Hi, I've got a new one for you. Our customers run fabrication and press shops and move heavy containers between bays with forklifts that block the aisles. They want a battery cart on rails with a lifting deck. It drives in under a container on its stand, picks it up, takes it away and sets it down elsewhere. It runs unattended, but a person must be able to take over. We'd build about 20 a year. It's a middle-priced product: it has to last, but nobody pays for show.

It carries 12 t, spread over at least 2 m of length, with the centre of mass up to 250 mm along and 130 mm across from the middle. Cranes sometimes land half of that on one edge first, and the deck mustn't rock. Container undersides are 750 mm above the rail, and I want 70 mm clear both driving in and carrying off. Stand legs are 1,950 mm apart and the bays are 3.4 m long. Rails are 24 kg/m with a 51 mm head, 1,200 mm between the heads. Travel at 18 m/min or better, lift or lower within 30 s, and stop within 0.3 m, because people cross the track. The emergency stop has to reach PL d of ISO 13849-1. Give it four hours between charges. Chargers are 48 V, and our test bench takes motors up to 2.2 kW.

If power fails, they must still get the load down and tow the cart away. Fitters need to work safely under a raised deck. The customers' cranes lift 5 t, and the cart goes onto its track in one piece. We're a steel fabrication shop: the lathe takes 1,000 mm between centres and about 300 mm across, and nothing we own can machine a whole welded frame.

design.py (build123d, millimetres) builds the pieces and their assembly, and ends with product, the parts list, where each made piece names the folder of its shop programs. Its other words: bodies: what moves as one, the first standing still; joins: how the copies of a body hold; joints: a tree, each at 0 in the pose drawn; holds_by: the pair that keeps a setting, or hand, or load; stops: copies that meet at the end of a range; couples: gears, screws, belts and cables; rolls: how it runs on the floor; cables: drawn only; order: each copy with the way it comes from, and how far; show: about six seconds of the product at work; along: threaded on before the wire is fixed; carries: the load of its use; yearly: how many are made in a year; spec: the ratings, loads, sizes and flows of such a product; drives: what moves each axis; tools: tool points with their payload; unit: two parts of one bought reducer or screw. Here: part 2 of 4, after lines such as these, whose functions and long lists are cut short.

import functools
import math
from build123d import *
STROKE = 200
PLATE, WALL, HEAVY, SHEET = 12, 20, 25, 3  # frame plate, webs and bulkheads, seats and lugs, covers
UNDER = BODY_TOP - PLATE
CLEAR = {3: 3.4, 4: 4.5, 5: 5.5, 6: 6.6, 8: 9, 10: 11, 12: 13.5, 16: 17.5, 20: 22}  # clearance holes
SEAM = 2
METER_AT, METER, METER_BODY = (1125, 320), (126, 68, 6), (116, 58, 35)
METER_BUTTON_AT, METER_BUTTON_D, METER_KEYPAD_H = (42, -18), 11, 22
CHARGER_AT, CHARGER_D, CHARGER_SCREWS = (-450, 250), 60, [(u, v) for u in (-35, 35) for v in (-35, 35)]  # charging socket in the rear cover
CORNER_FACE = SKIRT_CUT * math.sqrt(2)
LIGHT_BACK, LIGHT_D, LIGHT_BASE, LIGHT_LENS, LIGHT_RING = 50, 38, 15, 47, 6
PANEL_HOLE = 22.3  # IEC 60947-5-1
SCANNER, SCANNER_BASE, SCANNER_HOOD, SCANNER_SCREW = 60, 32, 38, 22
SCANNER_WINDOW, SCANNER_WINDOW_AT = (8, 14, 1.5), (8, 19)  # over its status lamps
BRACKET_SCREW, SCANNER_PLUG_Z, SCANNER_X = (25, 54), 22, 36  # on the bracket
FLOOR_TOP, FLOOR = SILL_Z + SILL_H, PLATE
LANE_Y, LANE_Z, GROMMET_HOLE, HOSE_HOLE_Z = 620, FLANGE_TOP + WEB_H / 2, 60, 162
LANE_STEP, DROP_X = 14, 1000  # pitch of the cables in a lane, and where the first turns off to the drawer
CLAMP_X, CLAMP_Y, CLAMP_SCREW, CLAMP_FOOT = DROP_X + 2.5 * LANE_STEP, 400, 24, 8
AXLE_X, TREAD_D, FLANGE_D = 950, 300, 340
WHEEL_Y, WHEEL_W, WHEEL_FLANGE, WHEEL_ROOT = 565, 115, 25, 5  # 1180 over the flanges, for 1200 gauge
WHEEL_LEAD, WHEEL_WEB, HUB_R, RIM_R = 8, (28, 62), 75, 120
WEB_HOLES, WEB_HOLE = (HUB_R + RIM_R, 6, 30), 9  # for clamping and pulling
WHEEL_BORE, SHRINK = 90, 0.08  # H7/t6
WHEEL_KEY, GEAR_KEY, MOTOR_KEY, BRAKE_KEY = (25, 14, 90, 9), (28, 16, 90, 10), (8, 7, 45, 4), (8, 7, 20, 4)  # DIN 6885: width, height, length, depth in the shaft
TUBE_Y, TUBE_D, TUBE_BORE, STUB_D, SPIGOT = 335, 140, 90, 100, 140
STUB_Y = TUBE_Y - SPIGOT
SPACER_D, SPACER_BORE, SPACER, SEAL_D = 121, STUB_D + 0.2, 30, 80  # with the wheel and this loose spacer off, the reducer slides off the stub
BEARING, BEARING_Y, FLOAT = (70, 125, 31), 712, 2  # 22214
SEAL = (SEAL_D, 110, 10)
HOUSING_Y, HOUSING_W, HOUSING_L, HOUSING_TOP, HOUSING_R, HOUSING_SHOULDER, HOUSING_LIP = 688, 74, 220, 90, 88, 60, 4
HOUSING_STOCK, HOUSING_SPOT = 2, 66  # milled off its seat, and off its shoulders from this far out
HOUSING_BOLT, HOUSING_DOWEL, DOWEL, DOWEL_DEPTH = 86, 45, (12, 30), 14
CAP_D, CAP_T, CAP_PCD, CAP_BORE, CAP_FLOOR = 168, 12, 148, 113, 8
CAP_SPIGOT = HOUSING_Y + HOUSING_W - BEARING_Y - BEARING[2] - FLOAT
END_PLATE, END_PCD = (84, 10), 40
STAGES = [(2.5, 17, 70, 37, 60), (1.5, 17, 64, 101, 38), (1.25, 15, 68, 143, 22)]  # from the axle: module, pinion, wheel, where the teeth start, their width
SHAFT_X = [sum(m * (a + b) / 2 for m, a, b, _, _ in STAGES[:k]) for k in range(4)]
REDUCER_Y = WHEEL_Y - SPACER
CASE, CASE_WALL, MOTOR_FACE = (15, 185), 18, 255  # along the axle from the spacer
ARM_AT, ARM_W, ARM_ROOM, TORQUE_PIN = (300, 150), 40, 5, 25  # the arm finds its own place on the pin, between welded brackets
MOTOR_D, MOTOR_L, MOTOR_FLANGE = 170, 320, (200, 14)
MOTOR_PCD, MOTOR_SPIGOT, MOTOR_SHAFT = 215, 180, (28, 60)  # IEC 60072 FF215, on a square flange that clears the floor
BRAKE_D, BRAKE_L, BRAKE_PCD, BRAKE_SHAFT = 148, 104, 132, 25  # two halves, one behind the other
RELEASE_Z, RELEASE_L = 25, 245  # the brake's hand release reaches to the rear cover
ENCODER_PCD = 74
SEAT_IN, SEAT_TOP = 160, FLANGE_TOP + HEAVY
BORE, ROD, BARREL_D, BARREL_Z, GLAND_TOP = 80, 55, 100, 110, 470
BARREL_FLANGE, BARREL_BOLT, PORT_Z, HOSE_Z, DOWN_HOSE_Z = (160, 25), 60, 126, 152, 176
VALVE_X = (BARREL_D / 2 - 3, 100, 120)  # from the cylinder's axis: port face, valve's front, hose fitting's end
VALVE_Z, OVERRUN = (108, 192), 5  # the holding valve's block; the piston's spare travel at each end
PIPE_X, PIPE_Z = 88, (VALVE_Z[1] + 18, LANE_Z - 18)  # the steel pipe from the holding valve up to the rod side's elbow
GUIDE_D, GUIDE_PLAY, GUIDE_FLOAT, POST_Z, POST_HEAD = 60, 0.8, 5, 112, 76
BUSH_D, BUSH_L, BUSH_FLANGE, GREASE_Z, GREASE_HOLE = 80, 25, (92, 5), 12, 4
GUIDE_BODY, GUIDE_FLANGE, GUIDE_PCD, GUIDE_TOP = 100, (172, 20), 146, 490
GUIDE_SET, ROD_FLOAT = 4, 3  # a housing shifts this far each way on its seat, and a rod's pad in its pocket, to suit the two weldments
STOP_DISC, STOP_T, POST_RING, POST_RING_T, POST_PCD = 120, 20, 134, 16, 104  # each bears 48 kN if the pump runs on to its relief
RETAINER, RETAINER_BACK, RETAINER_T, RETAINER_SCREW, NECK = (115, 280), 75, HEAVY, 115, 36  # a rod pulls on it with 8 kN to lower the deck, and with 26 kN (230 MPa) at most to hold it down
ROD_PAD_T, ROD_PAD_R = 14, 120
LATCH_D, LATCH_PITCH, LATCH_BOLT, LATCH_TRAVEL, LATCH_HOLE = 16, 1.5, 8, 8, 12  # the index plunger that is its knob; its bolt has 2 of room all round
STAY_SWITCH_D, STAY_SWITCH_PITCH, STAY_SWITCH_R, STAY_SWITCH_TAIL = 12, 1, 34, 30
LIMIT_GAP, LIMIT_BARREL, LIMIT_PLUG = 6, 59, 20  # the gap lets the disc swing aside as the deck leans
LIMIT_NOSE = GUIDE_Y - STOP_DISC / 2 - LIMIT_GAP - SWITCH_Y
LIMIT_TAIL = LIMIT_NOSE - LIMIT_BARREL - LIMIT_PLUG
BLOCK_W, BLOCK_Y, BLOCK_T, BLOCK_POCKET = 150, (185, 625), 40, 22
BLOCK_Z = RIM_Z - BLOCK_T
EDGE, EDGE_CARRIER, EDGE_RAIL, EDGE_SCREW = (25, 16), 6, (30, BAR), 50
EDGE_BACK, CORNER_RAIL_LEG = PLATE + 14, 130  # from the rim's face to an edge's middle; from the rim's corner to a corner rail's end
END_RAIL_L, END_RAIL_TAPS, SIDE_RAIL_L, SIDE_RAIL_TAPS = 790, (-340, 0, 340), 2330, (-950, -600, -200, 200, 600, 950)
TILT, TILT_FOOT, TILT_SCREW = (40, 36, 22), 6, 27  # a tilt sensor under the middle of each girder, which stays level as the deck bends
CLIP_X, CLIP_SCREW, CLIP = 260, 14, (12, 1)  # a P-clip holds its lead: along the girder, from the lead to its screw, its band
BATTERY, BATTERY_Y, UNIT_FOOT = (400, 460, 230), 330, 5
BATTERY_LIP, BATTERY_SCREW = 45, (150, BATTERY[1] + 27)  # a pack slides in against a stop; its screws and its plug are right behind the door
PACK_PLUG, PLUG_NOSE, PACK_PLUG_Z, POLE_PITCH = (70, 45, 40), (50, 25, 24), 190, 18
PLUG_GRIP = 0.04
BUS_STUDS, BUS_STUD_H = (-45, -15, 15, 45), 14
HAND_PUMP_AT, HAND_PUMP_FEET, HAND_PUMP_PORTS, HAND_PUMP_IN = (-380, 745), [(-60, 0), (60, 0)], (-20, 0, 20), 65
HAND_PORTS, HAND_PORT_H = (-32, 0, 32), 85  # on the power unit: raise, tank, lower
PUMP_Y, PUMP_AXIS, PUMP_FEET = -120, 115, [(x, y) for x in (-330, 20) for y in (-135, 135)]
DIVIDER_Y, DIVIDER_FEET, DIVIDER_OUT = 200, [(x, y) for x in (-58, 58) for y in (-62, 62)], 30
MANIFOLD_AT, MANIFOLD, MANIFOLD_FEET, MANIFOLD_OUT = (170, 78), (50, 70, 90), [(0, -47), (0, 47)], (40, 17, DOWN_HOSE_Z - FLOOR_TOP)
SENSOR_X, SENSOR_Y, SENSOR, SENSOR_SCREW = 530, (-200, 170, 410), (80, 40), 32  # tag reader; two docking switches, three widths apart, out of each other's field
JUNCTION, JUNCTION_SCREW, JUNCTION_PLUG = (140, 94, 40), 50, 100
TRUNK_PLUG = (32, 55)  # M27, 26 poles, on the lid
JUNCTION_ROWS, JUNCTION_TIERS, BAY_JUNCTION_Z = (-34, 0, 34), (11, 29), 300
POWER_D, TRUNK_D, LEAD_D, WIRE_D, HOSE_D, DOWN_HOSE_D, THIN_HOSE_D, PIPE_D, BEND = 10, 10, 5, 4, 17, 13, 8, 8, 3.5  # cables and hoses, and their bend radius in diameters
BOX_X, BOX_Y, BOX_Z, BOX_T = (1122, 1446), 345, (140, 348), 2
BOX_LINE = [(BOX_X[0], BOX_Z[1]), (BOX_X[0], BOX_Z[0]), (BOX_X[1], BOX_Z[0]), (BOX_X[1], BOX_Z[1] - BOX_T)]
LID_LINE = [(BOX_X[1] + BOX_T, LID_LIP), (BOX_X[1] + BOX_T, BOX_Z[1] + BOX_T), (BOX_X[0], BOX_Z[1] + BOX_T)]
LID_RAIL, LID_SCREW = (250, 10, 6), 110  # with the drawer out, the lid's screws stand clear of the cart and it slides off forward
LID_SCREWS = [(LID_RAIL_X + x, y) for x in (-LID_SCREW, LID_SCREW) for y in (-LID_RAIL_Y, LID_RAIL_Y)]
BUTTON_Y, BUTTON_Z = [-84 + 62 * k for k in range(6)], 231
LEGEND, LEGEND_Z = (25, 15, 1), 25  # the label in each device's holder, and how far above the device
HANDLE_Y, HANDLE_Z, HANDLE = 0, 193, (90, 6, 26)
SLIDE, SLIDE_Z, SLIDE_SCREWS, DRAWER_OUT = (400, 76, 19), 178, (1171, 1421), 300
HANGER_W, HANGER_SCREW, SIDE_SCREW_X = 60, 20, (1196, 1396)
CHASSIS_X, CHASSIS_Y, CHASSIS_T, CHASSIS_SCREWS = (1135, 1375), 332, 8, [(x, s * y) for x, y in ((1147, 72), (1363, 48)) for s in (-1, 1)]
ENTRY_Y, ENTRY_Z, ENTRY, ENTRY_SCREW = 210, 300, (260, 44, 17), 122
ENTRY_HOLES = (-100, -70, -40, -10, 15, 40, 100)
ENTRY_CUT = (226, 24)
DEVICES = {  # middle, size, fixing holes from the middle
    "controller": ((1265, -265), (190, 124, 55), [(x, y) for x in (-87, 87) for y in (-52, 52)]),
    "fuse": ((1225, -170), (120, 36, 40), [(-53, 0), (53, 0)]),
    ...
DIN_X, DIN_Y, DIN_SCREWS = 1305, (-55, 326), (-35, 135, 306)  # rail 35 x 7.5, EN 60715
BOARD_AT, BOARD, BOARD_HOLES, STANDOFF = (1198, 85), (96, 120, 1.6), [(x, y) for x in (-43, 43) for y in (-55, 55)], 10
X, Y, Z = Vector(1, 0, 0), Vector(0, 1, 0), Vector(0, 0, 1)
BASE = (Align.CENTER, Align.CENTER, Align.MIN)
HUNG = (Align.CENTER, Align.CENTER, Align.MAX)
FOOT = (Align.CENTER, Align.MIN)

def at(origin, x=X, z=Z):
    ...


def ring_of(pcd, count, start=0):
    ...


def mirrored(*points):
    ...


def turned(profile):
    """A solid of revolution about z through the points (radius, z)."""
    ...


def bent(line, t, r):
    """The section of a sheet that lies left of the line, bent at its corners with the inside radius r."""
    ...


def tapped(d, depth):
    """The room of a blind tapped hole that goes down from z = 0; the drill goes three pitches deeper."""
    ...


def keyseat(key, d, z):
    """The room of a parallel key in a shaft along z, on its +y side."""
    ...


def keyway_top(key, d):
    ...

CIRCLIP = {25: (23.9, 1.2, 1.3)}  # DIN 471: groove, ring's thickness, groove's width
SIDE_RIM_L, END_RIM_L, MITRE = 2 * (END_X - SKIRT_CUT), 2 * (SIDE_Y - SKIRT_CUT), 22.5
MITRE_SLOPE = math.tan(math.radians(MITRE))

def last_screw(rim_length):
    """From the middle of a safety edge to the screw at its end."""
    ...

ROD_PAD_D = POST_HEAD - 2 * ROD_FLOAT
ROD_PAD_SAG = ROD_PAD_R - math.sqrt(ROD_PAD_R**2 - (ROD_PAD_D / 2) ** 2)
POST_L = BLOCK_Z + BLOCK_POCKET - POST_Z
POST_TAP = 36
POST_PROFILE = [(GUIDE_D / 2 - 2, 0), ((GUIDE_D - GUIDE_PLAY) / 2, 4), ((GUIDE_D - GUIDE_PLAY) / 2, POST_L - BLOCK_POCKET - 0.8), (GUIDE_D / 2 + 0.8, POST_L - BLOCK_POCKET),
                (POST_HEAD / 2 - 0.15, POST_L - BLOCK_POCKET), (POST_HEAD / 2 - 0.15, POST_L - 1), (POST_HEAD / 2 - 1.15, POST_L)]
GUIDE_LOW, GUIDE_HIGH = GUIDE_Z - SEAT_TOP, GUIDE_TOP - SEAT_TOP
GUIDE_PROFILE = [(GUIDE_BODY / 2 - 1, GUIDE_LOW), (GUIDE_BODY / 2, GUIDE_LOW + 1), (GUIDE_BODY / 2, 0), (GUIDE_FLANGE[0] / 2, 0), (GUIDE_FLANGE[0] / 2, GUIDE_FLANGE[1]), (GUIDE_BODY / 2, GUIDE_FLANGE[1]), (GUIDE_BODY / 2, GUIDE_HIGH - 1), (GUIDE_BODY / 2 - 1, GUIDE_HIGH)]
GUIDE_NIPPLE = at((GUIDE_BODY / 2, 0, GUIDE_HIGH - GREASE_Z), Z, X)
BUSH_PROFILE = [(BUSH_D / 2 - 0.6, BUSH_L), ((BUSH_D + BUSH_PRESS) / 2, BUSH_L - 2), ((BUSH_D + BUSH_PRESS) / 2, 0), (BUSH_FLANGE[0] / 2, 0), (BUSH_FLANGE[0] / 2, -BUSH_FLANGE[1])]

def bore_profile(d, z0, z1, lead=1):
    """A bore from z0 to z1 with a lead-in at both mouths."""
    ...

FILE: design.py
def make_rod_pad():
    with BuildPart() as pad:
        with BuildSketch(Plane.XZ):
            with BuildLine():
                Polyline((0, 0), (0, ROD_PAD_T), (ROD_PAD_D / 2 - 1, ROD_PAD_T), (ROD_PAD_D / 2, ROD_PAD_T - 1), (ROD_PAD_D / 2, ROD_PAD_SAG))
                TangentArc((0, 0), (ROD_PAD_D / 2, ROD_PAD_SAG), tangent=(1, 0))
            make_face()
        revolve(axis=Axis.Z)
    return pad.part


def make_rod_retainer():
    with BuildPart() as plate:
        with BuildSketch():
            with Locations((RETAINER[0] / 2 - RETAINER_BACK, 0)):
                RectangleRounded(*RETAINER, 20)
            SlotCenterPoint((RETAINER[0] / 2, 0), (0, 0), NECK + 2 * ROD_FLOAT, mode=Mode.SUBTRACT)
            with GridLocations(0, 2 * RETAINER_SCREW, 1, 2):
                Circle(CLEAR[16] / 2, mode=Mode.SUBTRACT)
        extrude(amount=RETAINER_T)
    return plate.part


def make_guide_post():
    with BuildPart() as post:
        add(turned([(0, 0), *POST_PROFILE, (0, POST_L)]))
        with Locations(at((0, 0, 0), X, -Z)):
            add(tapped(16, POST_TAP), mode=Mode.SUBTRACT)
    return post.part


def make_post_ring():
    with BuildPart() as ring:
        with BuildSketch():
            Circle(POST_RING / 2)
            Circle(GUIDE_D / 2 + 1, mode=Mode.SUBTRACT)
            with Locations(*ring_of(POST_PCD, 4, 45)):
                Circle(CLEAR[12] / 2, mode=Mode.SUBTRACT)
        extrude(amount=POST_RING_T)
    return ring.part


def make_stop_disc():
    with BuildPart() as disc:
        Cylinder(STOP_DISC / 2, STOP_T, align=BASE)
        Hole(CLEAR[16] / 2)
    return disc.part


def make_guide_housing():
    with BuildPart() as housing:
        add(turned([*GUIDE_PROFILE, *bore_profile(BUSH_D, GUIDE_HIGH, GUIDE_LOW)]))
        with Locations(*ring_of(GUIDE_PCD, 4, 45)):
            Hole(12 / 2)
        with Locations(GUIDE_NIPPLE):
            Hole(6 / 2, GUIDE_BODY / 2)
    return housing.part


def make_guide_bush(spread=0):
    """It is pressed in with its grease hole on the housing's nipple."""
    with BuildPart() as bush:
        add(turned([*BUSH_PROFILE, *bore_profile(GUIDE_D, -BUSH_FLANGE[1], BUSH_L)]))
        if spread:
            with BuildSketch():
                SlotCenterToCenter(2 * spread, GUIDE_D)
            extrude(amount=BUSH_L, both=True, mode=Mode.SUBTRACT)
        with Locations(at((BUSH_D / 2, 0, GREASE_Z), Z, X)):
            Hole(GREASE_HOLE / 2, BUSH_D / 2)
    return bush.part


def make_oval_bush():
    return make_guide_bush(GUIDE_FLOAT)


# ================================================================ running gear
def make_wheel():
    tread, flange, (low, high) = TREAD_D / 2, FLANGE_D / 2, WHEEL_WEB
    lead = WHEEL_LEAD * math.tan(math.radians(30))
    with BuildPart() as wheel:
        with BuildSketch(Plane.XZ) as section:
            Polygon((HUB_R, 0), (HUB_R + 4, low), (RIM_R - 4, low), (RIM_R, 0), (flange - 2, 0), (flange, 2), (flange, WHEEL_FLANGE - lead), (flange - WHEEL_LEAD, WHEEL_FLANGE), (tread, WHEEL_FLANGE),
                    (tread, WHEEL_W - 2), (tread - 2, WHEEL_W), (RIM_R, WHEEL_W), (RIM_R - 4, high), (HUB_R + 4, high), (HUB_R, WHEEL_W), *bore_profile(WHEEL_BORE, WHEEL_W, 0), align=None)
            fillet([v for v in section.vertices() if v.Y in (low, high)], 12)
            fillet(section.vertices().sort_by_distance((tread, WHEEL_FLANGE, 0))[0], WHEEL_ROOT)
        revolve(axis=Axis.Z)
        with BuildSketch():
            Rectangle(keyway_top(WHEEL_KEY, WHEEL_BORE), WHEEL_KEY[0], align=(Align.MIN, Align.CENTER))
        extrude(amount=WHEEL_W, mode=Mode.SUBTRACT)
        with Locations(*ring_of(*WEB_HOLES)):
            Hole(WEB_HOLE / 2)
    return wheel.part


STUB_STEPS = [  # diameter, and where it ends, from the stub's inner end
    (STUB_D + SHRINK, SPIGOT), (STUB_D - 0.04, WHEEL_Y - STUB_Y),  # no shoulder at the tube's mouth, where it bends with 57 MPa at most
    (WHEEL_BORE + SHRINK, WHEEL_Y + WHEEL_W - 1 - STUB_Y), (SEAL_D, BEARING_Y - STUB_Y), (BEARING[0] + 0.02, BEARING_Y + BEARING[2] - 0.5 - STUB_Y)]
STUB_L, END_TAP = STUB_STEPS[-1][1], 20
WHEEL_KEY_Z, GEAR_KEY_Z = WHEEL_Y + WHEEL_W / 2 - STUB_Y, REDUCER_Y - 70 - STUB_Y


def stub_profile(steps=STUB_STEPS):
    """Every step has a lead-in of 0.5 by 1 on the side that its hub comes from."""
    points, start = [], 0
    for k, (d, end) in enumerate(steps):
        points += [(d / 2 - 0.5, start), (d / 2, start + 1)] if k == 0 else [(d / 2, start)]
        points += [(d / 2, end - 1), (d / 2 - 0.5, end)] if k else [(d / 2, end)]
        start = end
    return points


def make_axle_stub(driven=False):
    with BuildPart() as stub:
        add(turned([(0, 0), *stub_profile(), (0, STUB_L)]))
        add(keyseat(WHEEL_KEY, WHEEL_BORE, WHEEL_KEY_Z), mode=Mode.SUBTRACT)
        if driven:
            add(keyseat(GEAR_KEY, STUB_D, GEAR_KEY_Z), mode=Mode.SUBTRACT)
        with Locations(*[(x, y, STUB_L) for x, y in ring_of(END_PCD, 3, 90)]):
            add(tapped(10, END_TAP), mode=Mode.SUBTRACT)
    return stub.part


def make_drive_stub():
    return make_axle_stub(driven=True)


def make_reducer_spacer():
    return make_ring(SPACER_D, SPACER_BORE, SPACER)


TUBE_SEAT = [(STUB_D / 2 + 0.5, TUBE_Y), (STUB_D / 2, TUBE_Y - 1), (STUB_D / 2, STUB_Y), (TUBE_BORE / 2, STUB_Y)]  # the stub bottoms in it


def make_axle_tube():
    half = [(TUBE_D / 2, TUBE_Y), *TUBE_SEAT]
    return turned([*half, *[(r, -z) for r, z in half[::-1]]])


HOUSING_SEAT = BEARING_Y - FLOAT - HOUSING_Y
HOUSING_BORE = [(BEARING[1] / 2 + 1, HOUSING_W), (BEARING[1] / 2, HOUSING_W - 1), (BEARING[1] / 2, HOUSING_SEAT), (SEAL[1] / 2 + 1, HOUSING_SEAT), (SEAL[1] / 2, HOUSING_SEAT - 2), (SEAL[1] / 2, HOUSING_LIP), (SEAL_D / 2 + 2, HOUSING_LIP), (SEAL_D / 2 + 2, 0)]
CAP_TAP = 17


def housing_outline(top=HOUSING_TOP):
    with BuildSketch() as outline:
        with Locations((0, -HOUSING_SHOULDER - HOUSING_STOCK)):
            Rectangle(HOUSING_L, top + HOUSING_SHOULDER + HOUSING_STOCK, align=FOOT)
        Circle(HOUSING_R)
    return outline.sketch


def make_bearing_housing():
    with BuildPart() as housing:
        extrude(housing_outline(), amount=HOUSING_W)
        with Locations(*mirrored((HOUSING_SPOT + HOUSING_L / 4, -HOUSING_SHOULDER - HOUSING_STOCK))):
            Box(HOUSING_L / 2, 2 * HOUSING_STOCK, HOUSING_W, align=BASE, mode=Mode.SUBTRACT)
        add(turned([(0, HOUSING_W), *HOUSING_BORE, (0, 0)]), mode=Mode.SUBTRACT)
        with Locations(*[at((x, HOUSING_TOP, HOUSING_W / 2), X, Y) for x in (-HOUSING_BOLT, HOUSING_BOLT)]):
            Hole(CLEAR[20] / 2, HOUSING_TOP + HOUSING_R)
        with Locations(*[at((x, HOUSING_TOP, HOUSING_W / 2), X, Y) for x in (-HOUSING_DOWEL, HOUSING_DOWEL)]):
            Hole(DOWEL[0] / 2, DOWEL_DEPTH)
        with Locations(*[(x, y, HOUSING_W) for x, y in ring_of(CAP_PCD, 4, 45)]):
            add(tapped(8, CAP_TAP), mode=Mode.SUBTRACT)
    return housing.part


CAP_PROFILE = [(BEARING[1] / 2 - 1.05, -CAP_SPIGOT), (BEARING[1] / 2 - 0.05, 1 - CAP_SPIGOT), (BEARING[1] / 2 - 0.05, 0), (CAP_D / 2, 0), (CAP_D / 2, CAP_T - 2), (CAP_D / 2 - 2, CAP_T)]


def make_bearing_cap():
    with BuildPart() as cap:
        add(turned([(0, CAP_T - CAP_FLOOR), (CAP_BORE / 2, CAP_T - CAP_FLOOR), (CAP_BORE / 2, -CAP_SPIGOT), *CAP_PROFILE, (0, CAP_T)]))
        with Locations(*ring_of(CAP_PCD, 4, 45)):
            Hole(CLEAR[8] / 2)
        Hole(6 / 2)  # M6 for the grease nipple
    return cap.part


def make_end_plate():
    with BuildPart() as plate:
        Cylinder(END_PLATE[0] / 2, END_PLATE[1], align=BASE)
        with Locations(*ring_of(END_PCD, 3, 90)):
            Hole(CLEAR[10] / 2)
    return plate.part


def make_locating_ring():
    with BuildPart() as ring:
        Cylinder(BEARING[1] / 2 - 0.2, FLOAT, align=BASE)
        Hole(CAP_BORE / 2)
    return ring.part


# ================================================================ control drawer
def on_back(y, z):
    """A place on the drawer's back wall, in the coordinates of its bent pieces."""
    return at((BOX_X[0], z, -y), Z, X)


def on_front(y, z):
    return at((BOX_X[1], z, -y), Z, X)


def make_drawer_body():
    with BuildPart() as body:
        extrude(bent(BOX_LINE, BOX_T, BOX_T), amount=BOX_Y, both=True)
        with Locations(*[on_front(y, BUTTON_Z) for y in BUTTON_Y]):
            Hole(PANEL_HOLE / 2, 2 * BOX_T)
        with Locations(*[on_front(HANDLE_Y + s * HANDLE[0] / 2, HANDLE_Z) for s in (-1, 1)]):
            Hole(CLEAR[4] / 2, 2 * BOX_T)
        with Locations(*[on_back(s * ENTRY_Y, ENTRY_Z) for s in (-1, 1)]):
            Box(*ENTRY_CUT, 4 * BOX_T, mode=Mode.SUBTRACT)
        with Locations(*[on_back(s * ENTRY_Y + k * ENTRY_SCREW, ENTRY_Z) for s in (-1, 1) for k in (-1, 1)]):
            Hole(CLEAR[4] / 2, 2 * BOX_T)
        with Locations(*[at((x, BOX_Z[0], -y), X, Y) for x, y in CHASSIS_SCREWS]):
            Hole(CLEAR[6] / 2, 2 * BOX_T)
    return body.part


def make_drawer_side():
    with BuildPart() as side:
        with BuildSketch():
            with Locations((sum(BOX_X) / 2, BOX_Z[0] + BOX_T)):
                RectangleRounded(BOX_X[1] - BOX_X[0] - 2 * BOX_T, BOX_Z[1] - BOX_Z[0] - BOX_T, BOX_T, align=FOOT)
            with Locations(*[(x, SLIDE_Z) for x in SIDE_SCREW_X]):
                Circle(CLEAR[6] / 2, mode=Mode.SUBTRACT)
        extrude(amount=BOX_T / 2, both=True)
    return side.part


def make_drawer_lid():
    with BuildPart() as lid:
        extrude(bent(LID_LINE, BOX_T, BOX_T), amount=BOX_Y, both=True)
        with Locations(*[at((x, BOX_Z[1], y), X, Y) for x, y in LID_SCREWS]):
            Hole(CLEAR[4] / 2, 2 * BOX_T)
    return lid.part


def make_lid_rail():
    with BuildPart() as rail:
        Box(*LID_RAIL, align=HUNG)
        with Locations(*mirrored((LID_SCREW, 0))):
            Hole(4 / 2)
    return rail.part


DEVICE_SCREWS = [(cx + x, cy + y) for (cx, cy), _, holes in DEVICES.values() for x, y in holes]
BOARD_POSTS = [(BOARD_AT[0] + x, BOARD_AT[1] + y) for x, y in BOARD_HOLES]


def make_mounting_plate():
    with BuildPart() as plate:
        with BuildSketch():
            with Locations((sum(CHASSIS_X) / 2, 0)):
                RectangleRounded(CHASSIS_X[1] - CHASSIS_X[0], 2 * CHASSIS_Y, 5)
            for d, places in ((6, CHASSIS_SCREWS), (4, DEVICE_SCREWS + [(DIN_X, y) for y in DIN_SCREWS]), (3, BOARD_POSTS)):
                with Locations(*places):
                    Circle(d / 2, mode=Mode.SUBTRACT)
        extrude(amount=CHASSIS_T)
    return plate.part


def make_relay_board():
    with BuildPart() as board:
        Box(*BOARD, align=BASE)
        with Locations(*BOARD_HOLES):
            Hole(3.2 / 2)
    return board.part


# ================================================================ bought: standard parts
HEADS = {"ISO4017": {8: (13, 5.3), 10: (16, 6.4), 16: (24, 10), 20: (30, 12.5)}, "ISO4762": {3: (5.5, 3), 4: (7, 4), 5: (8.5, 5), 6: (10, 6), 8: (13, 8), 10: (16, 10), 12: (18, 12), 16: (24, 16)}, "ISO7380": {4: (7.6, 2.2), 5: (9.5, 2.75), 6: (10.5, 3.3), 8: (14, 4.4)}}


@functools.cache
def make_screw(standard, d, length):
    across, high = HEADS[standard][d]
    with BuildPart() as screw:
        Cylinder(d / 2, length, align=HUNG)
        if standard == "ISO4017":
            with BuildSketch():
                RegularPolygon(across / 2, 6, major_radius=False)
            extrude(amount=high)
        else:
            with BuildSketch(Plane.XZ):
                if standard == "ISO4762":
                    Rectangle(across / 2, high, align=Align.MIN)
                else:
                    with BuildLine():
                        Polyline((0.2 * across, high), (0, high), (0, 0), (across / 2, 0), (across / 2, 0.15 * high))
                        RadiusArc((0.2 * across, high), (across / 2, 0.15 * high), 0.6 * across)
                    make_face()
            revolve(axis=Axis.Z)
            with BuildSketch(Plane.XY.offset(high)):
                RegularPolygon(d * (0.4 if standard == "ISO4762" else 0.3), 6, major_radius=False)
            extrude(amount=-high / 2, mode=Mode.SUBTRACT)
    return screw.part


def make_ring(outer, bore, height):
    with BuildPart() as ring:
        Cylinder(outer / 2, height, align=BASE)
        Hole(bore / 2)
    return ring.part


def make_dowel():
    r, length = DOWEL[0] / 2, DOWEL[1]
    return turned([(0, 0), (r - 1.2, 0), (r, 1.2), (r, length - 1.2), (r - 1.2, length), (0, length)])


def make_circlip(d):
    groove, t, _ = CIRCLIP[d]
    lug, back, eye, wide, gap = 4.4, 3, 2, 4, 4.2
    inner, across = groove / 2, (gap + wide) / 2
    with BuildPart() as clip:
        with BuildSketch() as flat:
            with Locations((0, 0.2 * back)):
                Circle(inner + 0.8 * back)
            with Locations(*mirrored((across, -0.6 * inner))):
                Rectangle(wide, inner + lug, align=(Align.CENTER, Align.MAX))
            Circle(inner + lug, mode=Mode.INTERSECT)
            Circle(inner, mode=Mode.SUBTRACT)
            Rectangle(gap, inner + 2 * lug, align=(Align.CENTER, Align.MAX), mode=Mode.SUBTRACT)
            fillet(flat.vertices(), 0.15 * back)
            with Locations(*mirrored((across, -math.sqrt((inner + lug - eye) ** 2 - across**2)))):
                Circle(eye / 2, mode=Mode.SUBTRACT)  # for the pliers
        extrude(amount=t)
    return clip.part


def make_grommet(panel):
    r = GROMMET_HOLE / 2
    return turned([(r - 5, -4), (r + 2, -4), (r + 2, 0), (r, 0), (r, panel), (r + 5, panel), (r + 5, panel + 4), (r - 5, panel + 4)])


def make_bearing_inner():
    """The inner ring with its two rows of barrel rollers."""
    r, w = BEARING[0] / 2, BEARING[2]
    row = [(r + 7, 0), (r + 7, 3), (r + 19, 3), (r + 20.8, 14), (r + 9, 14)]
    return turned([(r, 1), (r + 1, 0), *row, *[(u, w - z) for u, z in row[::-1]], (r + 1, w), (r, w - 1)])


def make_bearing_outer():
    r, w = BEARING[1] / 2, BEARING[2]
    half = [(r - 6.6, 14), (r - 8.4, 3), (r - 8.4, 0), (r - 1, 0), (r, 1)]
    return turned([*half, *[(u, w - z) for u, z in half[::-1]]])


def make_shaft_seal():
    r, outer, w = SEAL[0] / 2, SEAL[1] / 2, SEAL[2]
    return turned([(r + 2, 0), (outer, 0), (outer, w), (outer - 3, w), (outer - 3, 3), (r + 4, 3), (r + 3, w - 1), (r, w - 3)])


def make_grease_nipple(angled=False):
    across, high, head = (9, 12.5, at((4.5, 0, 8), Y, X)) if angled else (7, 3, Pos(0, 0, 3))
    with BuildPart() as nipple:
        Cylinder(6 / 2, 5.5, align=HUNG)
        with BuildSketch():
            RegularPolygon(across / 2, 6, major_radius=False, rotation=30)
        extrude(amount=high)
        with Locations(head):
            add(turned([(0, -1), (2.45, -1), (2.45, 2.8), (3.25, 3.8), (3.25, 4.9), (1.6, 7.5), (0, 7.5)]))
    return nipple.part


def make_lock_nut(d):
    across, steel, height = {4: (7, 3.2, 5), 5: (8, 4.7, 6.2)}[d]
    with BuildPart() as nut:
        with BuildSketch():
            RegularPolygon(across / 2, 6, major_radius=False)
        extrude(amount=steel)
        Cylinder(0.47 * across, height, align=BASE)
        Hole(d / 2)
    return nut.part


def make_cable_clamp():
    """It hangs from z = 0, and grips two rows of six cables that run along y."""
    low = UNDER - LANE_Z + 20
    with BuildPart() as clamp:
        with BuildSketch():
            RectangleRounded(100, 68, 6)
            with GridLocations(0, 2 * CLAMP_SCREW, 1, 2):
                Circle(CLEAR[6] / 2, mode=Mode.SUBTRACT)
        extrude(amount=-CLAMP_FOOT)
        Box(100, 24, low, align=HUNG)
        with Locations(at((0, 0, LANE_Z - UNDER), X, Y)), GridLocations(LANE_STEP, LANE_STEP, 6, 2):
            Hole(10 / 2, 24)
    return clamp.part


def make_spring_pin(d, length):
    with BuildPart() as pin:
        Cylinder(d / 2, length)
        Hole(0.3 * d)
        Box(0.8, d, length, align=(Align.CENTER, Align.MIN, Align.CENTER), mode=Mode.SUBTRACT)
    return pin.part


def make_latch_body():
    with BuildPart() as body:
        Cylinder(LATCH_D / 2, HEAVY + 1, align=HUNG)
        with BuildSketch():
            RegularPolygon(19 / 2, 6, major_radius=False)
        extrude(amount=8)
        Hole(LATCH_BOLT / 2 + 0.03)
    return body.part


def make_latch_bolt():
    r, tip = LATCH_BOLT / 2, -HEAVY - 1 - LATCH_TRAVEL
    return turned([(0, tip), (r - 0.6, tip), (r, tip + 0.6), (r, 8.1), (9.5, 8.1), (9.5, 17), (15.5, 25), (15.5, 30), (10, 36), (0, 37)])


def make_standoff():
    with BuildPart() as post:
        with BuildSketch():
            RegularPolygon(2.75, 6, major_radius=False)
        extrude(amount=STANDOFF)
        Cylinder(1.5, 6, align=HUNG)
        with Locations((0, 0, STANDOFF)):
            Cylinder(1.5, 6, align=HUNG, mode=Mode.SUBTRACT)
    return post.part


# ================================================================ bought: travel drive. z runs along the axle, x toward the motor, y up
MOTOR_BOLTS = ring_of(MOTOR_PCD, 4, 45)
BRAKE_BOLTS, ENCODER_BOLTS = ring_of(BRAKE_PCD, 3, 30), ring_of(ENCODER_PCD, 2)
JOURNAL = (120, 35, 25, 18)


def case_outline(wall):
    """Round the output wheel at one end and the first pinion at the other."""
    big, small, far = 100 - wall, 70 - wall, SHAFT_X[3]
    sin = (big - small) / far
    cos = math.sqrt(1 - sin**2)
    with BuildSketch() as outline:
        Circle(big)
        with Locations((far, 0)):
            Circle(small)
        Polygon((big * sin, -big * cos), (far + small * sin, -small * cos), (far + small * sin, small * cos), (big * sin, big * cos), align=None)
    return outline.sketch


def make_reducer_case():
    z0, z1 = CASE
    with BuildPart() as case:
        extrude(Pos(0, 0, z0) * case_outline(0), amount=z1 - z0)
        with BuildSketch(Plane.XY.offset((z0 + z1) / 2)):  # torque arm
            Polygon((150, 50), (270, 20), (ARM_AT[0] + 24, ARM_AT[1] - 10), (ARM_AT[0] - 16, ARM_AT[1] + 20), align=None)
            with Locations(ARM_AT):
                Circle(30)
                Circle(TORQUE_PIN / 2, mode=Mode.SUBTRACT)
        extrude(amount=ARM_W / 2, both=True)
        with Locations((0, 0, z0 - 8)):
            Cylinder(75, z1 - z0 + 16, align=BASE)  # covers of the output bearings
        with Locations((SHAFT_X[3], 0, z1)):
            Cylinder(55, MOTOR_FACE - z1, align=BASE)
        with BuildSketch(Plane((SHAFT_X[3], 0, MOTOR_FACE))):
            RectangleRounded(MOTOR_FLANGE[0], MOTOR_FLANGE[0], 18)
            with Locations(*MOTOR_BOLTS):
                Circle(12 / 2, mode=Mode.SUBTRACT)
        extrude(amount=-18)
        extrude(Pos(0, 0, z0 + CASE_WALL) * case_outline(9), amount=z1 - z0 - 2 * CASE_WALL, mode=Mode.SUBTRACT)
        Hole(JOURNAL[0] / 2 + 0.05)
        for x, d in zip(SHAFT_X[1:], JOURNAL[1:]):
            with Locations((x, 0, z0 + 4)):
                Cylinder(d / 2 + 0.05, z1 - z0 - 8, align=BASE, mode=Mode.SUBTRACT)
        with Locations((SHAFT_X[3], 0, MOTOR_FACE)):
            Cylinder(46 / 2, MOTOR_FACE - z1 + 6, align=HUNG, mode=Mode.SUBTRACT)
            Cylinder(MOTOR_SPIGOT / 2, 5, align=HUNG, mode=Mode.SUBTRACT)
    return case.part


def make_reducer_shaft(k):
    """Shaft k from the axle, with its wheel and pinion as pitch cylinders."""
    with BuildPart() as shaft:
        z0, z1 = (0, REDUCER_Y - TUBE_Y - 0.2) if k == 0 else (CASE[0] + 4.2, CASE[1] - 4.2)
        with Locations((0, 0, z0)):
            Cylinder(JOURNAL[k] / 2, z1 - z0, align=BASE)
        for stage, teeth in ((k, 2), (k - 1, 1)):
            if 0 <= stage < len(STAGES):
                with Locations((0, 0, STAGES[stage][3])):
                    Cylinder(STAGES[stage][0] * STAGES[stage][teeth] / 2 - 0.1, STAGES[stage][4], align=BASE)
        if k == 3:
            with Locations((0, 0, MOTOR_FACE - 6)):
                Cylinder(45 / 2, MOTOR_FACE - 6 - z1, align=HUNG)
        if k in (0, 3):
            key, d, top, deep = (GEAR_KEY, STUB_D, z1, z1) if k == 0 else (MOTOR_KEY, MOTOR_SHAFT[0], MOTOR_FACE, MOTOR_SHAFT[1] + 2)
            with BuildSketch(Plane.XY.offset(top)):
                Circle(d / 2)
                Rectangle(key[0], keyway_top(key, d), align=FOOT)
            extrude(amount=-deep, mode=Mode.SUBTRACT)
    return shaft.part


MOTOR_BOX_Z, MOTOR_BOX_TOP = 230, MOTOR_D / 2 + 45


def make_motor_stator():
    with BuildPart() as stator:
        with BuildSketch():
            RectangleRounded(MOTOR_FLANGE[0], MOTOR_FLANGE[0], 18)
            with Locations(*MOTOR_BOLTS):
                Circle(CLEAR[12] / 2, mode=Mode.SUBTRACT)
        extrude(amount=MOTOR_FLANGE[1])
        Cylinder(MOTOR_SPIGOT / 2 - 0.02, 4, align=HUNG)
        Cylinder(MOTOR_D / 2, MOTOR_L, align=BASE)
        with Locations((0, MOTOR_BOX_TOP - 40, MOTOR_BOX_Z)):
            Box(80, 56, 80)  # terminal box
        with Locations(*[at((x, MOTOR_BOX_TOP, MOTOR_BOX_Z), X, Y) for x in (-14, 14)]):
            Cylinder(11, 14, align=HUNG)
        Hole(30.1 / 2)
        with Locations((0, 0, 30)):
            Cylinder(112 / 2, MOTOR_L - 56, align=BASE, mode=Mode.SUBTRACT)
        with Locations(*[(x, y, MOTOR_L) for x, y in BRAKE_BOLTS]):
            Cylinder(6 / 2, 18, align=HUNG, mode=Mode.SUBTRACT)
    return stator.part


def make_motor_rotor():
    shaft, nose = MOTOR_SHAFT[0] / 2 + 0.005, MOTOR_SHAFT[1]
    rear, end = BRAKE_SHAFT / 2 - 0.01, MOTOR_L + BRAKE_L
    with BuildPart() as rotor:
        add(turned([(0, -nose), (shaft - 1, -nose), (shaft, 1 - nose), (shaft, 0), (15, 0), (15, 30.2), (22, 30.2), (22, 50), (46, 50), (46, 75), (55, 75), (55, 210), (46, 210), (46, 230), (35, 230), (35, 280), (22, 280),
                    (22, MOTOR_L - 26.2), (15, MOTOR_L - 26.2), (15, MOTOR_L), (rear, MOTOR_L), (rear, end - 10), (5, end - 10), (5, end + 24), (0, end + 24)]))
        add(keyseat(MOTOR_KEY, MOTOR_SHAFT[0], -nose / 2), mode=Mode.SUBTRACT)
        for z in (0, BRAKE_L / 2):
            add(keyseat(BRAKE_KEY, BRAKE_SHAFT, MOTOR_L + 13 + z), mode=Mode.SUBTRACT)
    return rotor.part


def make_brake_body():
    """Two halves, each with its own coil, springs and armature plate, on three sleeves. One yoke and lever free both."""
    half = BRAKE_L / 2
    with BuildPart() as body:
        for z in (0, half):
            add(Pos(0, 0, z) * turned([(25, 10.2), (BRAKE_D / 2, 10.2), (BRAKE_D / 2, 18), (BRAKE_D / 2 - 2, 18), (BRAKE_D / 2 - 2, 19), (BRAKE_D / 2, 19), (BRAKE_D / 2, half), (25, half)]))
            with Locations(*[(x, y, z) for x, y in BRAKE_BOLTS]):
                Cylinder(11 / 2, 11, align=BASE)
        with Locations(*BRAKE_BOLTS):
            Hole(CLEAR[6] / 2)
        with Locations(*[(x, y, BRAKE_L) for x, y in ENCODER_BOLTS]):
            Cylinder(4 / 2, 10, align=HUNG, mode=Mode.SUBTRACT)
        with Locations(at((0, BRAKE_D / 2 + 14, 38), X, Y)):
            Cylinder(7, 16, align=HUNG)  # plug
        with BuildSketch(Plane.XY.offset(RELEASE_Z - 5)):
            Circle(BRAKE_D / 2 + 8)
            Circle(BRAKE_D / 2 - 1, mode=Mode.SUBTRACT)
            Rectangle(BRAKE_D, 2 * BRAKE_D, align=(Align.MIN, Align.CENTER), mode=Mode.INTERSECT)
        extrude(amount=half + 10)
        with Locations(at((RELEASE_L, 0, RELEASE_Z), Y, X)):
            Cylinder(4, RELEASE_L - BRAKE_D / 2, align=HUNG)
            Cylinder(12, 40, align=HUNG)
    return body.part


def make_brake_disc():
    with BuildPart() as disc:
        add(turned([(BRAKE_SHAFT / 2, 0.1), (58, 0.1), (58, 10.1), (21, 10.1), (21, 25), (BRAKE_SHAFT / 2, 25)]))
        Box(BRAKE_KEY[0], keyway_top(BRAKE_KEY, BRAKE_SHAFT), 30, align=(Align.CENTER, Align.MIN, Align.MIN), mode=Mode.SUBTRACT)
    return disc.part


def make_encoder_body():
    with BuildPart() as body:
        add(turned([(10.1, 0), (44, 0), (44, 3), (29, 3), (29, 38), (0, 38), (0, 28), (10.1, 28)]))
        with Locations(*ENCODER_BOLTS):
            Hole(CLEAR[4] / 2)
        with Locations(at((0, 50, 22), X, Y)):
            Cylinder(7, 24, align=HUNG)  # plug
    return body.part


# ================================================================ bought: hydraulics
G38 = (16.66, 1.337)
PISTON_Z = BARREL_Z + 30 + OVERRUN

def make_cylinder_barrel():
    r, base = BARREL_D / 2, BARREL_Z + 30
    gland = PISTON_Z + 45 + STROKE + OVERRUN
    with BuildPart() as barrel:
        add(turned([(0, BARREL_Z), (r - 2, BARREL_Z), (r, BARREL_Z + 2), (r, GLAND_TOP - 8), (r - 8, GLAND_TOP), (ROD / 2 + 0.05, GLAND_TOP), (ROD / 2 + 0.05, gland), (BORE / 2, gland), (BORE / 2, base), (4, base), (4, PORT_Z - 5), (0, PORT_Z - 5)]))
        with BuildSketch(Plane.XY.offset(SEAT_TOP)):
            RectangleRounded(BARREL_FLANGE[0], BARREL_FLANGE[0], 20)
            Circle(r - 1, mode=Mode.SUBTRACT)
            with GridLocations(2 * BARREL_BOLT, 2 * BARREL_BOLT, 2, 2):
                Circle(CLEAR[16] / 2, mode=Mode.SUBTRACT)
        extrude(amount=BARREL_FLANGE[1])
        with Locations(at((-VALVE_X[0], 0, PORT_Z), Y, -X)):
            Cylinder(27 / 2, 5, align=BASE, mode=Mode.SUBTRACT)
            Cylinder(G38[0] / 2, 14, align=HUNG, mode=Mode.SUBTRACT)  # G3/8
            Cylinder(3.5, VALVE_X[0], align=HUNG, mode=Mode.SUBTRACT)
        with Locations(at((-PIPE_X - 9, 0, LANE_Z), Y, -X)):  # G1/4 elbow of the rod side
            Cylinder(9, PIPE_X + 13 - r, align=HUNG)
        with Locations(at((-PIPE_X, 0, LANE_Z), Y, -X)):
            Cylinder(2.5, PIPE_X - 32, align=HUNG, mode=Mode.SUBTRACT)
        with Locations((-PIPE_X, 0, PIPE_Z[1])):
            Cylinder(6, LANE_Z - PIPE_Z[1] - 4, align=BASE)
            Cylinder(2, LANE_Z - PIPE_Z[1] + 1, align=BASE, mode=Mode.SUBTRACT)
        with Locations((-35, 0, gland - 1)):
            Cylinder(2, LANE_Z - gland + 1, align=BASE, mode=Mode.SUBTRACT)
    return barrel.part


def make_cylinder_rod():
    r, piston, seat = ROD / 2, BORE / 2 - 0.05, BLOCK_Z + BLOCK_POCKET - ROD_PAD_T
    lip = seat + r**2 / (2 * (ROD_PAD_R + 5))
    with BuildPart() as rod:
        with BuildSketch(Plane.XZ):
            with BuildLine():
                Polyline((0, seat), (0, PISTON_Z), (piston, PISTON_Z), (piston, PISTON_Z + 45), (r, PISTON_Z + 45), (r, BLOCK_Z - RETAINER_T - 3), (NECK / 2, BLOCK_Z - RETAINER_T - 3), (NECK / 2, BLOCK_Z + 0.2), (r, BLOCK_Z + 0.2), (r, lip))
                TangentArc((0, seat), (r, lip), tangent=(1, 0))
            make_face()
        revolve(axis=Axis.Z)
    return rod.part


def make_holding_valve():
    port, front, end = VALVE_X
    with BuildPart() as valve:
        with Locations((-(port + 6 + front) / 2, 0, VALVE_Z[0])):
            Box(front - port - 6, 44, VALVE_Z[1] - VALVE_Z[0], align=BASE)
        with Locations(*[at((-(port + 6 + front) / 2, 0, z), X, Y) for z in (HOSE_Z - 10, DOWN_HOSE_Z)]):
            Cylinder(13, 60, align=BASE)  # a cartridge for each side of the piston
        with Locations((-PIPE_X, 0, PIPE_Z[0])):
            Cylinder(6, 20, align=HUNG)
        with Locations(at((-end, 0, DOWN_HOSE_Z), Y, -X)):
            Cylinder(9, end - front + 2, align=HUNG)
        with Locations(at((-port, 0, PORT_Z), Y, -X)):
            Cylinder(26 / 2, 8, align=BASE)
            Cylinder(G38[0] / 2, 12, align=HUNG)
        with Locations(at((-end, 0, HOSE_Z), Y, -X)):
            Cylinder(11, end - front + 2, align=HUNG)
    return valve.part


PORT_H, DOWN_PORT = HOSE_Z - FLOOR_TOP, (28, 45, 196)


def make_power_unit():
    """Gear pump, reliefs, flow regulator, brake valve and reversing valve in one block, between the tank and the motor."""
    with BuildPart() as unit:
        with BuildSketch():
            with Locations((-155, 0)):
                RectangleRounded(390, 300, 12)
            with Locations(*PUMP_FEET):
                Circle(CLEAR[8] / 2, mode=Mode.SUBTRACT)
        extrude(amount=UNIT_FOOT)
        Box(100, 130, 180, align=BASE)
        Cylinder(18, 230, align=BASE)  # coil of the reversing valve
        with Locations(DOWN_PORT):
            Cylinder(10, 20, align=HUNG)  # G3/8 outlet for lowering
        with Locations(at((0, 85, PORT_H), X, Y), at((0, 95, 140), X, Y), at((0, -95, PORT_H), X, -Y)):
            Cylinder(13, 32, align=HUNG)  # G1/2 outlet for lifting, relief valve, brake valve
        with Locations(*[at((x, 85, HAND_PORT_H), X, Y) for x in HAND_PORTS]):
            Cylinder(9, 22, align=HUNG)
        with BuildSketch(Plane.YZ.offset(-50)):  # tank
            with Locations((0, UNIT_FOOT - 1)):
                RectangleRounded(226, 222, 25, align=FOOT)
        extrude(amount=-330)
        with Locations((-300, 0, 220)):
            Cylinder(24, 34, align=BASE)  # filler and breather
        with Locations(at((50, 0, PUMP_AXIS), Y, X)):  # motor
            add(turned([(0, 0), (64, 0), (64, 20), (61, 20), (61, 190), (64, 190), (64, 232), (56, 240), (0, 240)]))
        with Locations(*[(260, y, PUMP_AXIS + 80) for y in (-22, 22)]):
            Cylinder(9, 28, align=HUNG)  # its terminals
    return unit.part


def make_flow_divider():
    with BuildPart() as divider:
        with BuildSketch():
            RectangleRounded(140, 148, 8)
            with Locations(*DIVIDER_FEET):
                Circle(CLEAR[8] / 2, mode=Mode.SUBTRACT)
        extrude(amount=UNIT_FOOT)
        Box(74, 112, 68, align=BASE)
        with GridLocations(0, 30, 1, 4):
            Box(82, 27, 74, align=BASE)
        with Locations(*[at((0, y, PORT_H), Y, X) for y in (-DIVIDER_OUT, DIVIDER_OUT)]):
            Cylinder(11, 130)
        with Locations(at((0, -80, PORT_H), X, Y)):
            Cylinder(13, 30, align=BASE)
    return divider.part


def make_manifold():
    out, y, z = MANIFOLD_OUT
    with BuildPart() as manifold:
        with BuildSketch():
            RectangleRounded(MANIFOLD[0], 114, 6)
            with Locations(*MANIFOLD_FEET):
                Circle(CLEAR[8] / 2, mode=Mode.SUBTRACT)
        extrude(amount=UNIT_FOOT)
        Box(*MANIFOLD, align=BASE)
        Cylinder(10, MANIFOLD[2] + 16, align=BASE)
        with Locations(*[at((0, v, z), Y, X) for v in (-y, y)]):
            Cylinder(9, 2 * out)
    return manifold.part


def make_hand_pump():
    with BuildPart() as pump:
        with BuildSketch():
            RectangleRounded(150, 90, 8)
            with Locations(*HAND_PUMP_FEET):
                Circle(CLEAR[8] / 2, mode=Mode.SUBTRACT)
        extrude(amount=UNIT_FOOT)
        Box(80, 90, 130, align=BASE)
        with Locations(*[at((x, -HAND_PUMP_IN, HAND_PORT_H), X, Y) for x in HAND_PUMP_PORTS]):
            Cylinder(8, 22, align=BASE)
        with Locations(at((0, 40, 60), X, Y)):
            Cylinder(18, 35, align=BASE)  # knob: raise, off, lower
        with Locations(at((0, -30, 142), X, Y)):
            Cylinder(15, 125, align=BASE)  # the lever's socket
        with Locations((41, 32, 20)):
            Cylinder(10, 215, align=BASE)  # the telescopic lever, in its clip
    return pump.part


# ================================================================ bought: electrics
def make_battery():
    width, depth, height = BATTERY
    with BuildPart() as pack:
        with BuildSketch():
            RectangleRounded(width, depth, 8, align=FOOT)
        extrude(amount=height)
        with BuildSketch():
            with Locations((0, depth)):
                RectangleRounded(width - 60, 2 * BATTERY_LIP, 8)
            with Locations(*mirrored(BATTERY_SCREW)):
                SlotCenterToCenter(6, CLEAR[8], rotation=90, mode=Mode.SUBTRACT)
        extrude(amount=UNIT_FOOT)
        with Locations((0, depth, 110)):
            Box(54, 16, 80)  # breaker
        with Locations(*[(x, depth, 150) for x in (-120, 120)]):
            Box(100, 40, 36, mode=Mode.SUBTRACT)  # grips
        with Locations((0, depth, PACK_PLUG_Z)):
            Box(*PLUG_NOSE, align=(Align.CENTER, Align.MAX, Align.CENTER), mode=Mode.SUBTRACT)  # socket
    return pack.part


def make_battery_plug():
    with BuildPart() as plug:
        with Locations((0, BATTERY[1], PACK_PLUG_Z)):
            Box(*PACK_PLUG, align=(Align.CENTER, Align.MIN, Align.CENTER))
        fillet(plug.edges().filter_by(Axis.Y), 5)
        with Locations((0, BATTERY[1], PACK_PLUG_Z)):
            Box(PLUG_NOSE[0] + PLUG_GRIP, PLUG_NOSE[1], PLUG_NOSE[2] + PLUG_GRIP, align=(Align.CENTER, Align.MAX, Align.CENTER))
    return plug.part


def make_battery_bus():
    """The packs' leads come in at its ends; those of the drawer and the charging socket leave at the top."""
    length, height, depth = JUNCTION
    with BuildPart() as bus:
        with BuildSketch():
            RectangleRounded(length, height, 4)
        extrude(amount=depth)
        with Locations(*[at((0, FLOOR_TOP + PACK_PLUG_Z - BAY_JUNCTION_Z + s * POLE_PITCH / 2, depth / 2), Y, X) for s in (-1, 1)]):
            Cylinder(8, length + 2 * BUS_STUD_H)
        with Locations(*[at((u, 0, depth / 2), X, Y) for u in BUS_STUDS]):
            Cylinder(8, height / 2 + BUS_STUD_H, align=BASE)
        with Locations(*[(u, 0, depth) for u in (-JUNCTION_SCREW, JUNCTION_SCREW)]):
            CounterBoreHole(CLEAR[5] / 2, 5.5, depth - 12)
    return bus.part


def make_charging_socket():
    with BuildPart() as socket:
        with BuildSketch():
            RectangleRounded(86, 86, 8)
            with Locations(*CHARGER_SCREWS):
                Circle(CLEAR[5] / 2, mode=Mode.SUBTRACT)
        extrude(amount=4)
        Cylinder(CHARGER_D / 2 + 3, 26, align=BASE)  # spring lid
        fillet(socket.edges().group_by(Axis.Z)[-1], 5)
        with Locations((0, CHARGER_D / 2 + 5)):
            Box(36, 12, 24, align=BASE)  # its hinge
        Cylinder(CHARGER_D / 2, 55, align=HUNG)
    return socket.part


def make_junction_box():
    with BuildPart() as box:
        with BuildSketch():
            RectangleRounded(*JUNCTION[:2], 4)
        extrude(amount=JUNCTION[2])
        with Locations(*[at((0, v, w), Y, X) for v in JUNCTION_ROWS for w in JUNCTION_TIERS]):
            Cylinder(7, 2 * JUNCTION_PLUG)  # M12 plugs
        Cylinder(TRUNK_PLUG[0] / 2, JUNCTION[2] + TRUNK_PLUG[1], align=BASE)
        with Locations(*[(u, 0, JUNCTION[2]) for u in (-JUNCTION_SCREW, JUNCTION_SCREW)]):
            CounterBoreHole(CLEAR[5] / 2, 5.5, JUNCTION[2] - 12)
    return box.part


def make_floor_sensor():
    side, height = SENSOR
    with BuildPart() as sensor:
        with BuildSketch():
            RectangleRounded(side, side, 6)
        extrude(amount=height)
        Cylinder(7, 30, align=HUNG)
        with Locations(*[(x, 0, height) for x in (-SENSOR_SCREW, SENSOR_SCREW)]):
            CounterBoreHole(CLEAR[5] / 2, 5, 7)
    return sensor.part


def make_limit_switch():
    """An M18 barrel with its back nut on z = 0; it looks along +z."""
    with BuildPart() as switch:
        add(turned([(0, LIMIT_TAIL), (7, LIMIT_TAIL), (7, LIMIT_TAIL + LIMIT_PLUG), (9, LIMIT_TAIL + LIMIT_PLUG), (9, LIMIT_NOSE), (0, LIMIT_NOSE)]))
        with BuildSketch():
            RegularPolygon(12, 6, major_radius=False)
        extrude(amount=-4)
    return switch.part


def make_stay_switch():
    """An M12 barrel with its lock nut on z = 0; it looks along +z."""
    with BuildPart() as switch:
        with Locations((0, 0, PLATE)):
            Cylinder(STAY_SWITCH_D / 2, PLATE + STAY_SWITCH_TAIL, align=HUNG)
        with BuildSketch():
            RegularPolygon(17 / 2, 6, major_radius=False)
        extrude(amount=-4)
    return switch.part


def make_tilt_sensor():
    length, width, height = TILT
    with BuildPart() as sensor:
        with BuildSketch():
            RectangleRounded(length, 2 * TILT_SCREW + 16, 4)
            with GridLocations(0, 2 * TILT_SCREW, 1, 2):
                Circle(CLEAR[5] / 2, mode=Mode.SUBTRACT)
        extrude(amount=-TILT_FOOT)
        Box(length, width, height, align=HUNG)
        with Locations(at((0, 0, -height / 2), Y, X)):
            Cylinder(6, length, align=BASE)  # M12 plug
    return sensor.part


def make_lead_clip():
    """It hangs from z = 0, round a lead along x."""
    width, band = CLIP
    with BuildPart() as clip:
        with BuildSketch(Plane.YZ):
            with Locations((0, -width / 2)):
                Circle(width / 2)
            Rectangle(CLIP_SCREW + width / 2, 2 * band, align=(Align.MIN, Align.MAX))
            with Locations((0, -width / 2)):
                Circle(LEAD_D / 2, mode=Mode.SUBTRACT)
        extrude(amount=width / 2, both=True)
        with Locations((0, CLIP_SCREW)):
            Hole(CLEAR[5] / 2)
    return clip.part


def make_thin_nut(across, d, height):
    with BuildPart() as nut:
        with BuildSketch():
            RegularPolygon(across / 2, 6, major_radius=False)
            Circle(d / 2, mode=Mode.SUBTRACT)
        extrude(amount=height)
    return nut.part


def make_scanner_window():
    width, height, depth = SCANNER_WINDOW
    with BuildPart() as window:
        with BuildSketch(Plane.XZ.offset(SCANNER / 2)):
            with Locations(SCANNER_WINDOW_AT):
                RectangleRounded(width, height, 2)
        extrude(amount=-depth)
    return window.part


def make_scanner_base():
    with BuildPart() as base:
        with BuildSketch():
            RectangleRounded(SCANNER, SCANNER, 12)
        extrude(amount=SCANNER_BASE)
        chamfer(base.edges().group_by(Axis.Z)[-1], 3)
        with Locations(at((-SCANNER / 2, 0, SCANNER_PLUG_Z - SHEET), Y, -X)):
            Cylinder(6, 26, align=BASE)  # M12 plug
        with Locations((0, -SCANNER_SCREW), (0, SCANNER_SCREW)):
            Cylinder(4 / 2, 9, align=BASE, mode=Mode.SUBTRACT)
        add(make_scanner_window(), mode=Mode.SUBTRACT)
    return base.part


def make_scanner_hood():
    return turned([(0, 0), (24, 0), (24, 4), (18, SCANNER_HOOD - 2), (16, SCANNER_HOOD), (0, SCANNER_HOOD)])


def make_switch_body():
    """The bezel and threaded barrel that all 22 mm panel devices share; the panel lies under z = 0."""
    return turned([(0, -14), (11, -14), (11, 0), (14.75, 0), (14.75, 10), (13.75, 11), (9.2, 11), (9.2, 0), (0, 0)])


def make_switch_contacts():
    with BuildPart() as rear:
        Cylinder(14.5, 16, align=HUNG)  # ring nut
        Cylinder(11, 13, align=HUNG, mode=Mode.SUBTRACT)
        with Locations((0, 0, -16)):
            Box(29, 38, 28, align=HUNG)
    return rear.part


def make_stop_head(d=40):
    with BuildPart() as head:
        with Locations((0, 0, 20)):
            Cylinder(d / 2, 17, align=BASE)
        fillet(head.edges().group_by(Axis.Z)[-1], d / 5)
        with Locations((0, 0, 5)):
            Cylinder(9.1, 16, align=BASE)
    return head.part


def make_button_cap(height):
    return turned([(0, 4), (9.1, 4), (9.1, 11.2), (12, 11.2), (12, height - 1), (11, height), (0, height)])


def make_selector(width, height, angle=90):
    """A selector switch with its grip, or a key switch with its key."""
    with BuildPart() as switch:
        add(make_switch_body())
        Cylinder(12, 14, align=BASE)
        with BuildSketch(Plane.XY.offset(13)):
            SlotOverall(23, width, rotation=angle)
        extrude(amount=height - 13)
    return switch.part


def make_stop_guard():
    with BuildPart() as guard:
        with BuildSketch():
            RectangleRounded(56, 56, 20)
        extrude(amount=32)
        with BuildSketch(Plane.XY.offset(2)):
            Circle(24.5)
            Rectangle(40, 40, align=(Align.CENTER, Align.MAX))  # open below, for the fingers that release it
        extrude(amount=32, mode=Mode.SUBTRACT)
        Hole(PANEL_HOLE / 2)
    return guard.part


def make_legend_plate():
    with BuildPart() as plate:
        with BuildSketch():
            Circle(15)
            RectangleRounded(30, 36, 1.5, align=FOOT)
            Circle(PANEL_HOLE / 2, mode=Mode.SUBTRACT)
        extrude(amount=2)
        add(make_legend_label(), mode=Mode.SUBTRACT)
    return plate.part


def make_legend_label():
    with BuildPart() as label:
        with Locations((0, LEGEND_Z, 2)):
            Box(*LEGEND, align=HUNG)
    return label.part


LENS_Z = [-LIGHT_BASE - LIGHT_LENS - k * (LIGHT_LENS + LIGHT_RING) for k in range(3)]


def make_light_column():
    r, end = LIGHT_D / 2, LENS_Z[-1] - LIGHT_RING
    steps = [p for z in LENS_Z for p in ((r, z + LIGHT_LENS), (r - 3, z + LIGHT_LENS), (r - 3, z), (r, z))]
    return turned([(0, 14), (11, 14), (11, 0), (r, 0), *steps, (r, end + 1), (r - 4, end - 3), (0, end - 3)])


def make_meter_case():
    with BuildPart() as case:
        with BuildSketch():
            RectangleRounded(*METER[:2], 3)
        extrude(amount=METER[2])
        Box(*METER_BODY, align=HUNG)
        with Locations((0, 0, METER[2])):
            Box(METER_BODY[0] - 3, METER_BODY[1] - 3, 2, align=HUNG, mode=Mode.SUBTRACT)
        with Locations((0, 0, METER[2] - 3)):
            Box(METER_BODY[0], METER_BODY[1], 1.5, align=BASE, mode=Mode.SUBTRACT)  # the panes lie behind the bezel's lip
        with Locations((*METER_BUTTON_AT, METER[2] - 3)):
            Cylinder(METER_BUTTON_D / 2 + 1.6, 1, align=HUNG, mode=Mode.SUBTRACT)
        with Locations((40, 0, -METER_BODY[2])):
            Cylinder(6, 12, align=HUNG)  # plug
    return case.part


def make_meter_pane(height, holes=()):
    with BuildPart() as pane:
        Box(METER_BODY[0], height, 1.5, align=BASE)
        for x in holes:
            with Locations((x, 0)):
                Hole(METER_BUTTON_D / 2 + 0.1)
    return pane.part


def make_meter_button():
    with BuildPart() as button:
        Cylinder(METER_BUTTON_D / 2, 3, align=BASE)
        fillet(button.edges().group_by(Axis.Z)[-1], 1)
        Cylinder(METER_BUTTON_D / 2 + 1.5, 1, align=HUNG)
    return button.part


def make_meter_clamp():
    with BuildPart() as clamp:
        with BuildSketch():
            Rectangle(*METER[:2])
            Rectangle(METER_BODY[0] - 0.06, METER_BODY[1] - 0.06, mode=Mode.SUBTRACT)
        extrude(amount=-8)
    return clamp.part


def safety_edge(rim_length, taps=()):
    """Its length along the middle, and its screws."""
    return math.floor(rim_length - 2 * EDGE_BACK * MITRE_SLOPE) - SEAM, [(0, y) for y in (-last_screw(rim_length), *taps, last_screw(rim_length))]


END_EDGE, SIDE_EDGE, CORNER_EDGE = safety_edge(END_RIM_L, END_RAIL_TAPS), safety_edge(SIDE_RIM_L, SIDE_RAIL_TAPS), safety_edge(CORNER_FACE)


def edge_outline(length):
    """It runs along y with x outward, and is mitred to meet its neighbours."""
    u, v = EDGE[0] / 2, EDGE[0] / 2 * MITRE_SLOPE
    with BuildSketch() as outline:
        Polygon((u, -length / 2 - v), (u, length / 2 + v), (-u, length / 2 - v), (-u, v - length / 2), align=None)
    return outline.sketch


def make_edge_carrier(length, holes):
    with BuildPart() as carrier:
        extrude(edge_outline(length), amount=-EDGE_CARRIER)
        with Locations(*holes):
            Hole(CLEAR[5] / 2)
    return carrier.part


def make_edge_rubber(length, holes):
    with BuildPart() as rubber:
        with Locations((0, 0, -EDGE_CARRIER)):
            Box(EDGE[0], length + EDGE[0], EDGE[1] - EDGE_CARRIER, align=HUNG)
        fillet(rubber.edges().filter_by(Axis.Y).group_by(Axis.Z)[0], 6)
        extrude(edge_outline(length), amount=-2 * EDGE[1], mode=Mode.INTERSECT)
        with Locations(*holes):
            Hole(11 / 2, 2 * EDGE[1])  # it clips into its carrier over the screws
    return rubber.part


def make_slide_outer():
    """x runs out of the cart, and z away from the drawer's side."""
    length, height, thick = SLIDE
    with BuildPart() as outer:
        with Locations((0, 0, 1)):
            Box(length, height, thick - 1, align=(Align.MAX, Align.CENTER, Align.MIN))
        Box(length - 4, 44, 10.2, align=(Align.MAX, Align.CENTER, Align.MIN), mode=Mode.SUBTRACT)
        with Locations(*[(x - BOX_X[1], v) for x in SLIDE_SCREWS for v in (-HANGER_SCREW, HANGER_SCREW)]):
            with Locations((0, 0, thick)):
                Cylinder(6 / 2, 8, align=HUNG, mode=Mode.SUBTRACT)
    return outer.part


def make_slide_inner():
    with BuildPart() as inner:
        Box(SLIDE[0] - 4, 43.8, 10, align=(Align.MAX, Align.CENTER, Align.MIN))
        with Locations(*[(x - BOX_X[1], 0) for x in SIDE_SCREW_X]):
            Hole(6 / 2)
    return inner.part


def make_slide_lever():
    return turned([(0, 0), (4, 0), (4, 6), (10, 6), (10, 36), (8, 38), (0, 38)])


def make_handle():
    """A bail that hangs folded down on two posts."""
    span, d, drop = HANDLE
    with BuildPart() as handle:
        with BuildLine():
            FilletPolyline((-span / 2, 0, 9), (-span / 2, -drop, 9), (span / 2, -drop, 9), (span / 2, 0, 9), radius=d)
        with BuildSketch(Plane((-span / 2, 0, 9), X, Y)):
            Circle(d / 2)
        sweep()
        with Locations(*mirrored((span / 2, 0))):
            Cylinder(6, 15, align=BASE)
            Cylinder(4 / 2, 8, align=BASE, mode=Mode.SUBTRACT)
    return handle.part


def make_cable_entry():
    with BuildPart() as frame:
        with BuildSketch():
            RectangleRounded(*ENTRY[:2], 6)
            with Locations(*[(u, 0) for u in ENTRY_HOLES]):
                Circle(12 / 2, mode=Mode.SUBTRACT)
            with Locations(*mirrored((ENTRY_SCREW, 0))):
                Circle(CLEAR[4] / 2, mode=Mode.SUBTRACT)
        extrude(amount=ENTRY[2])
    return frame.part


CONTACTOR_STUDS = [(-12, 0), (12, 0), (0, 21), (0, -21)]  # in, out, coil, mirror contact
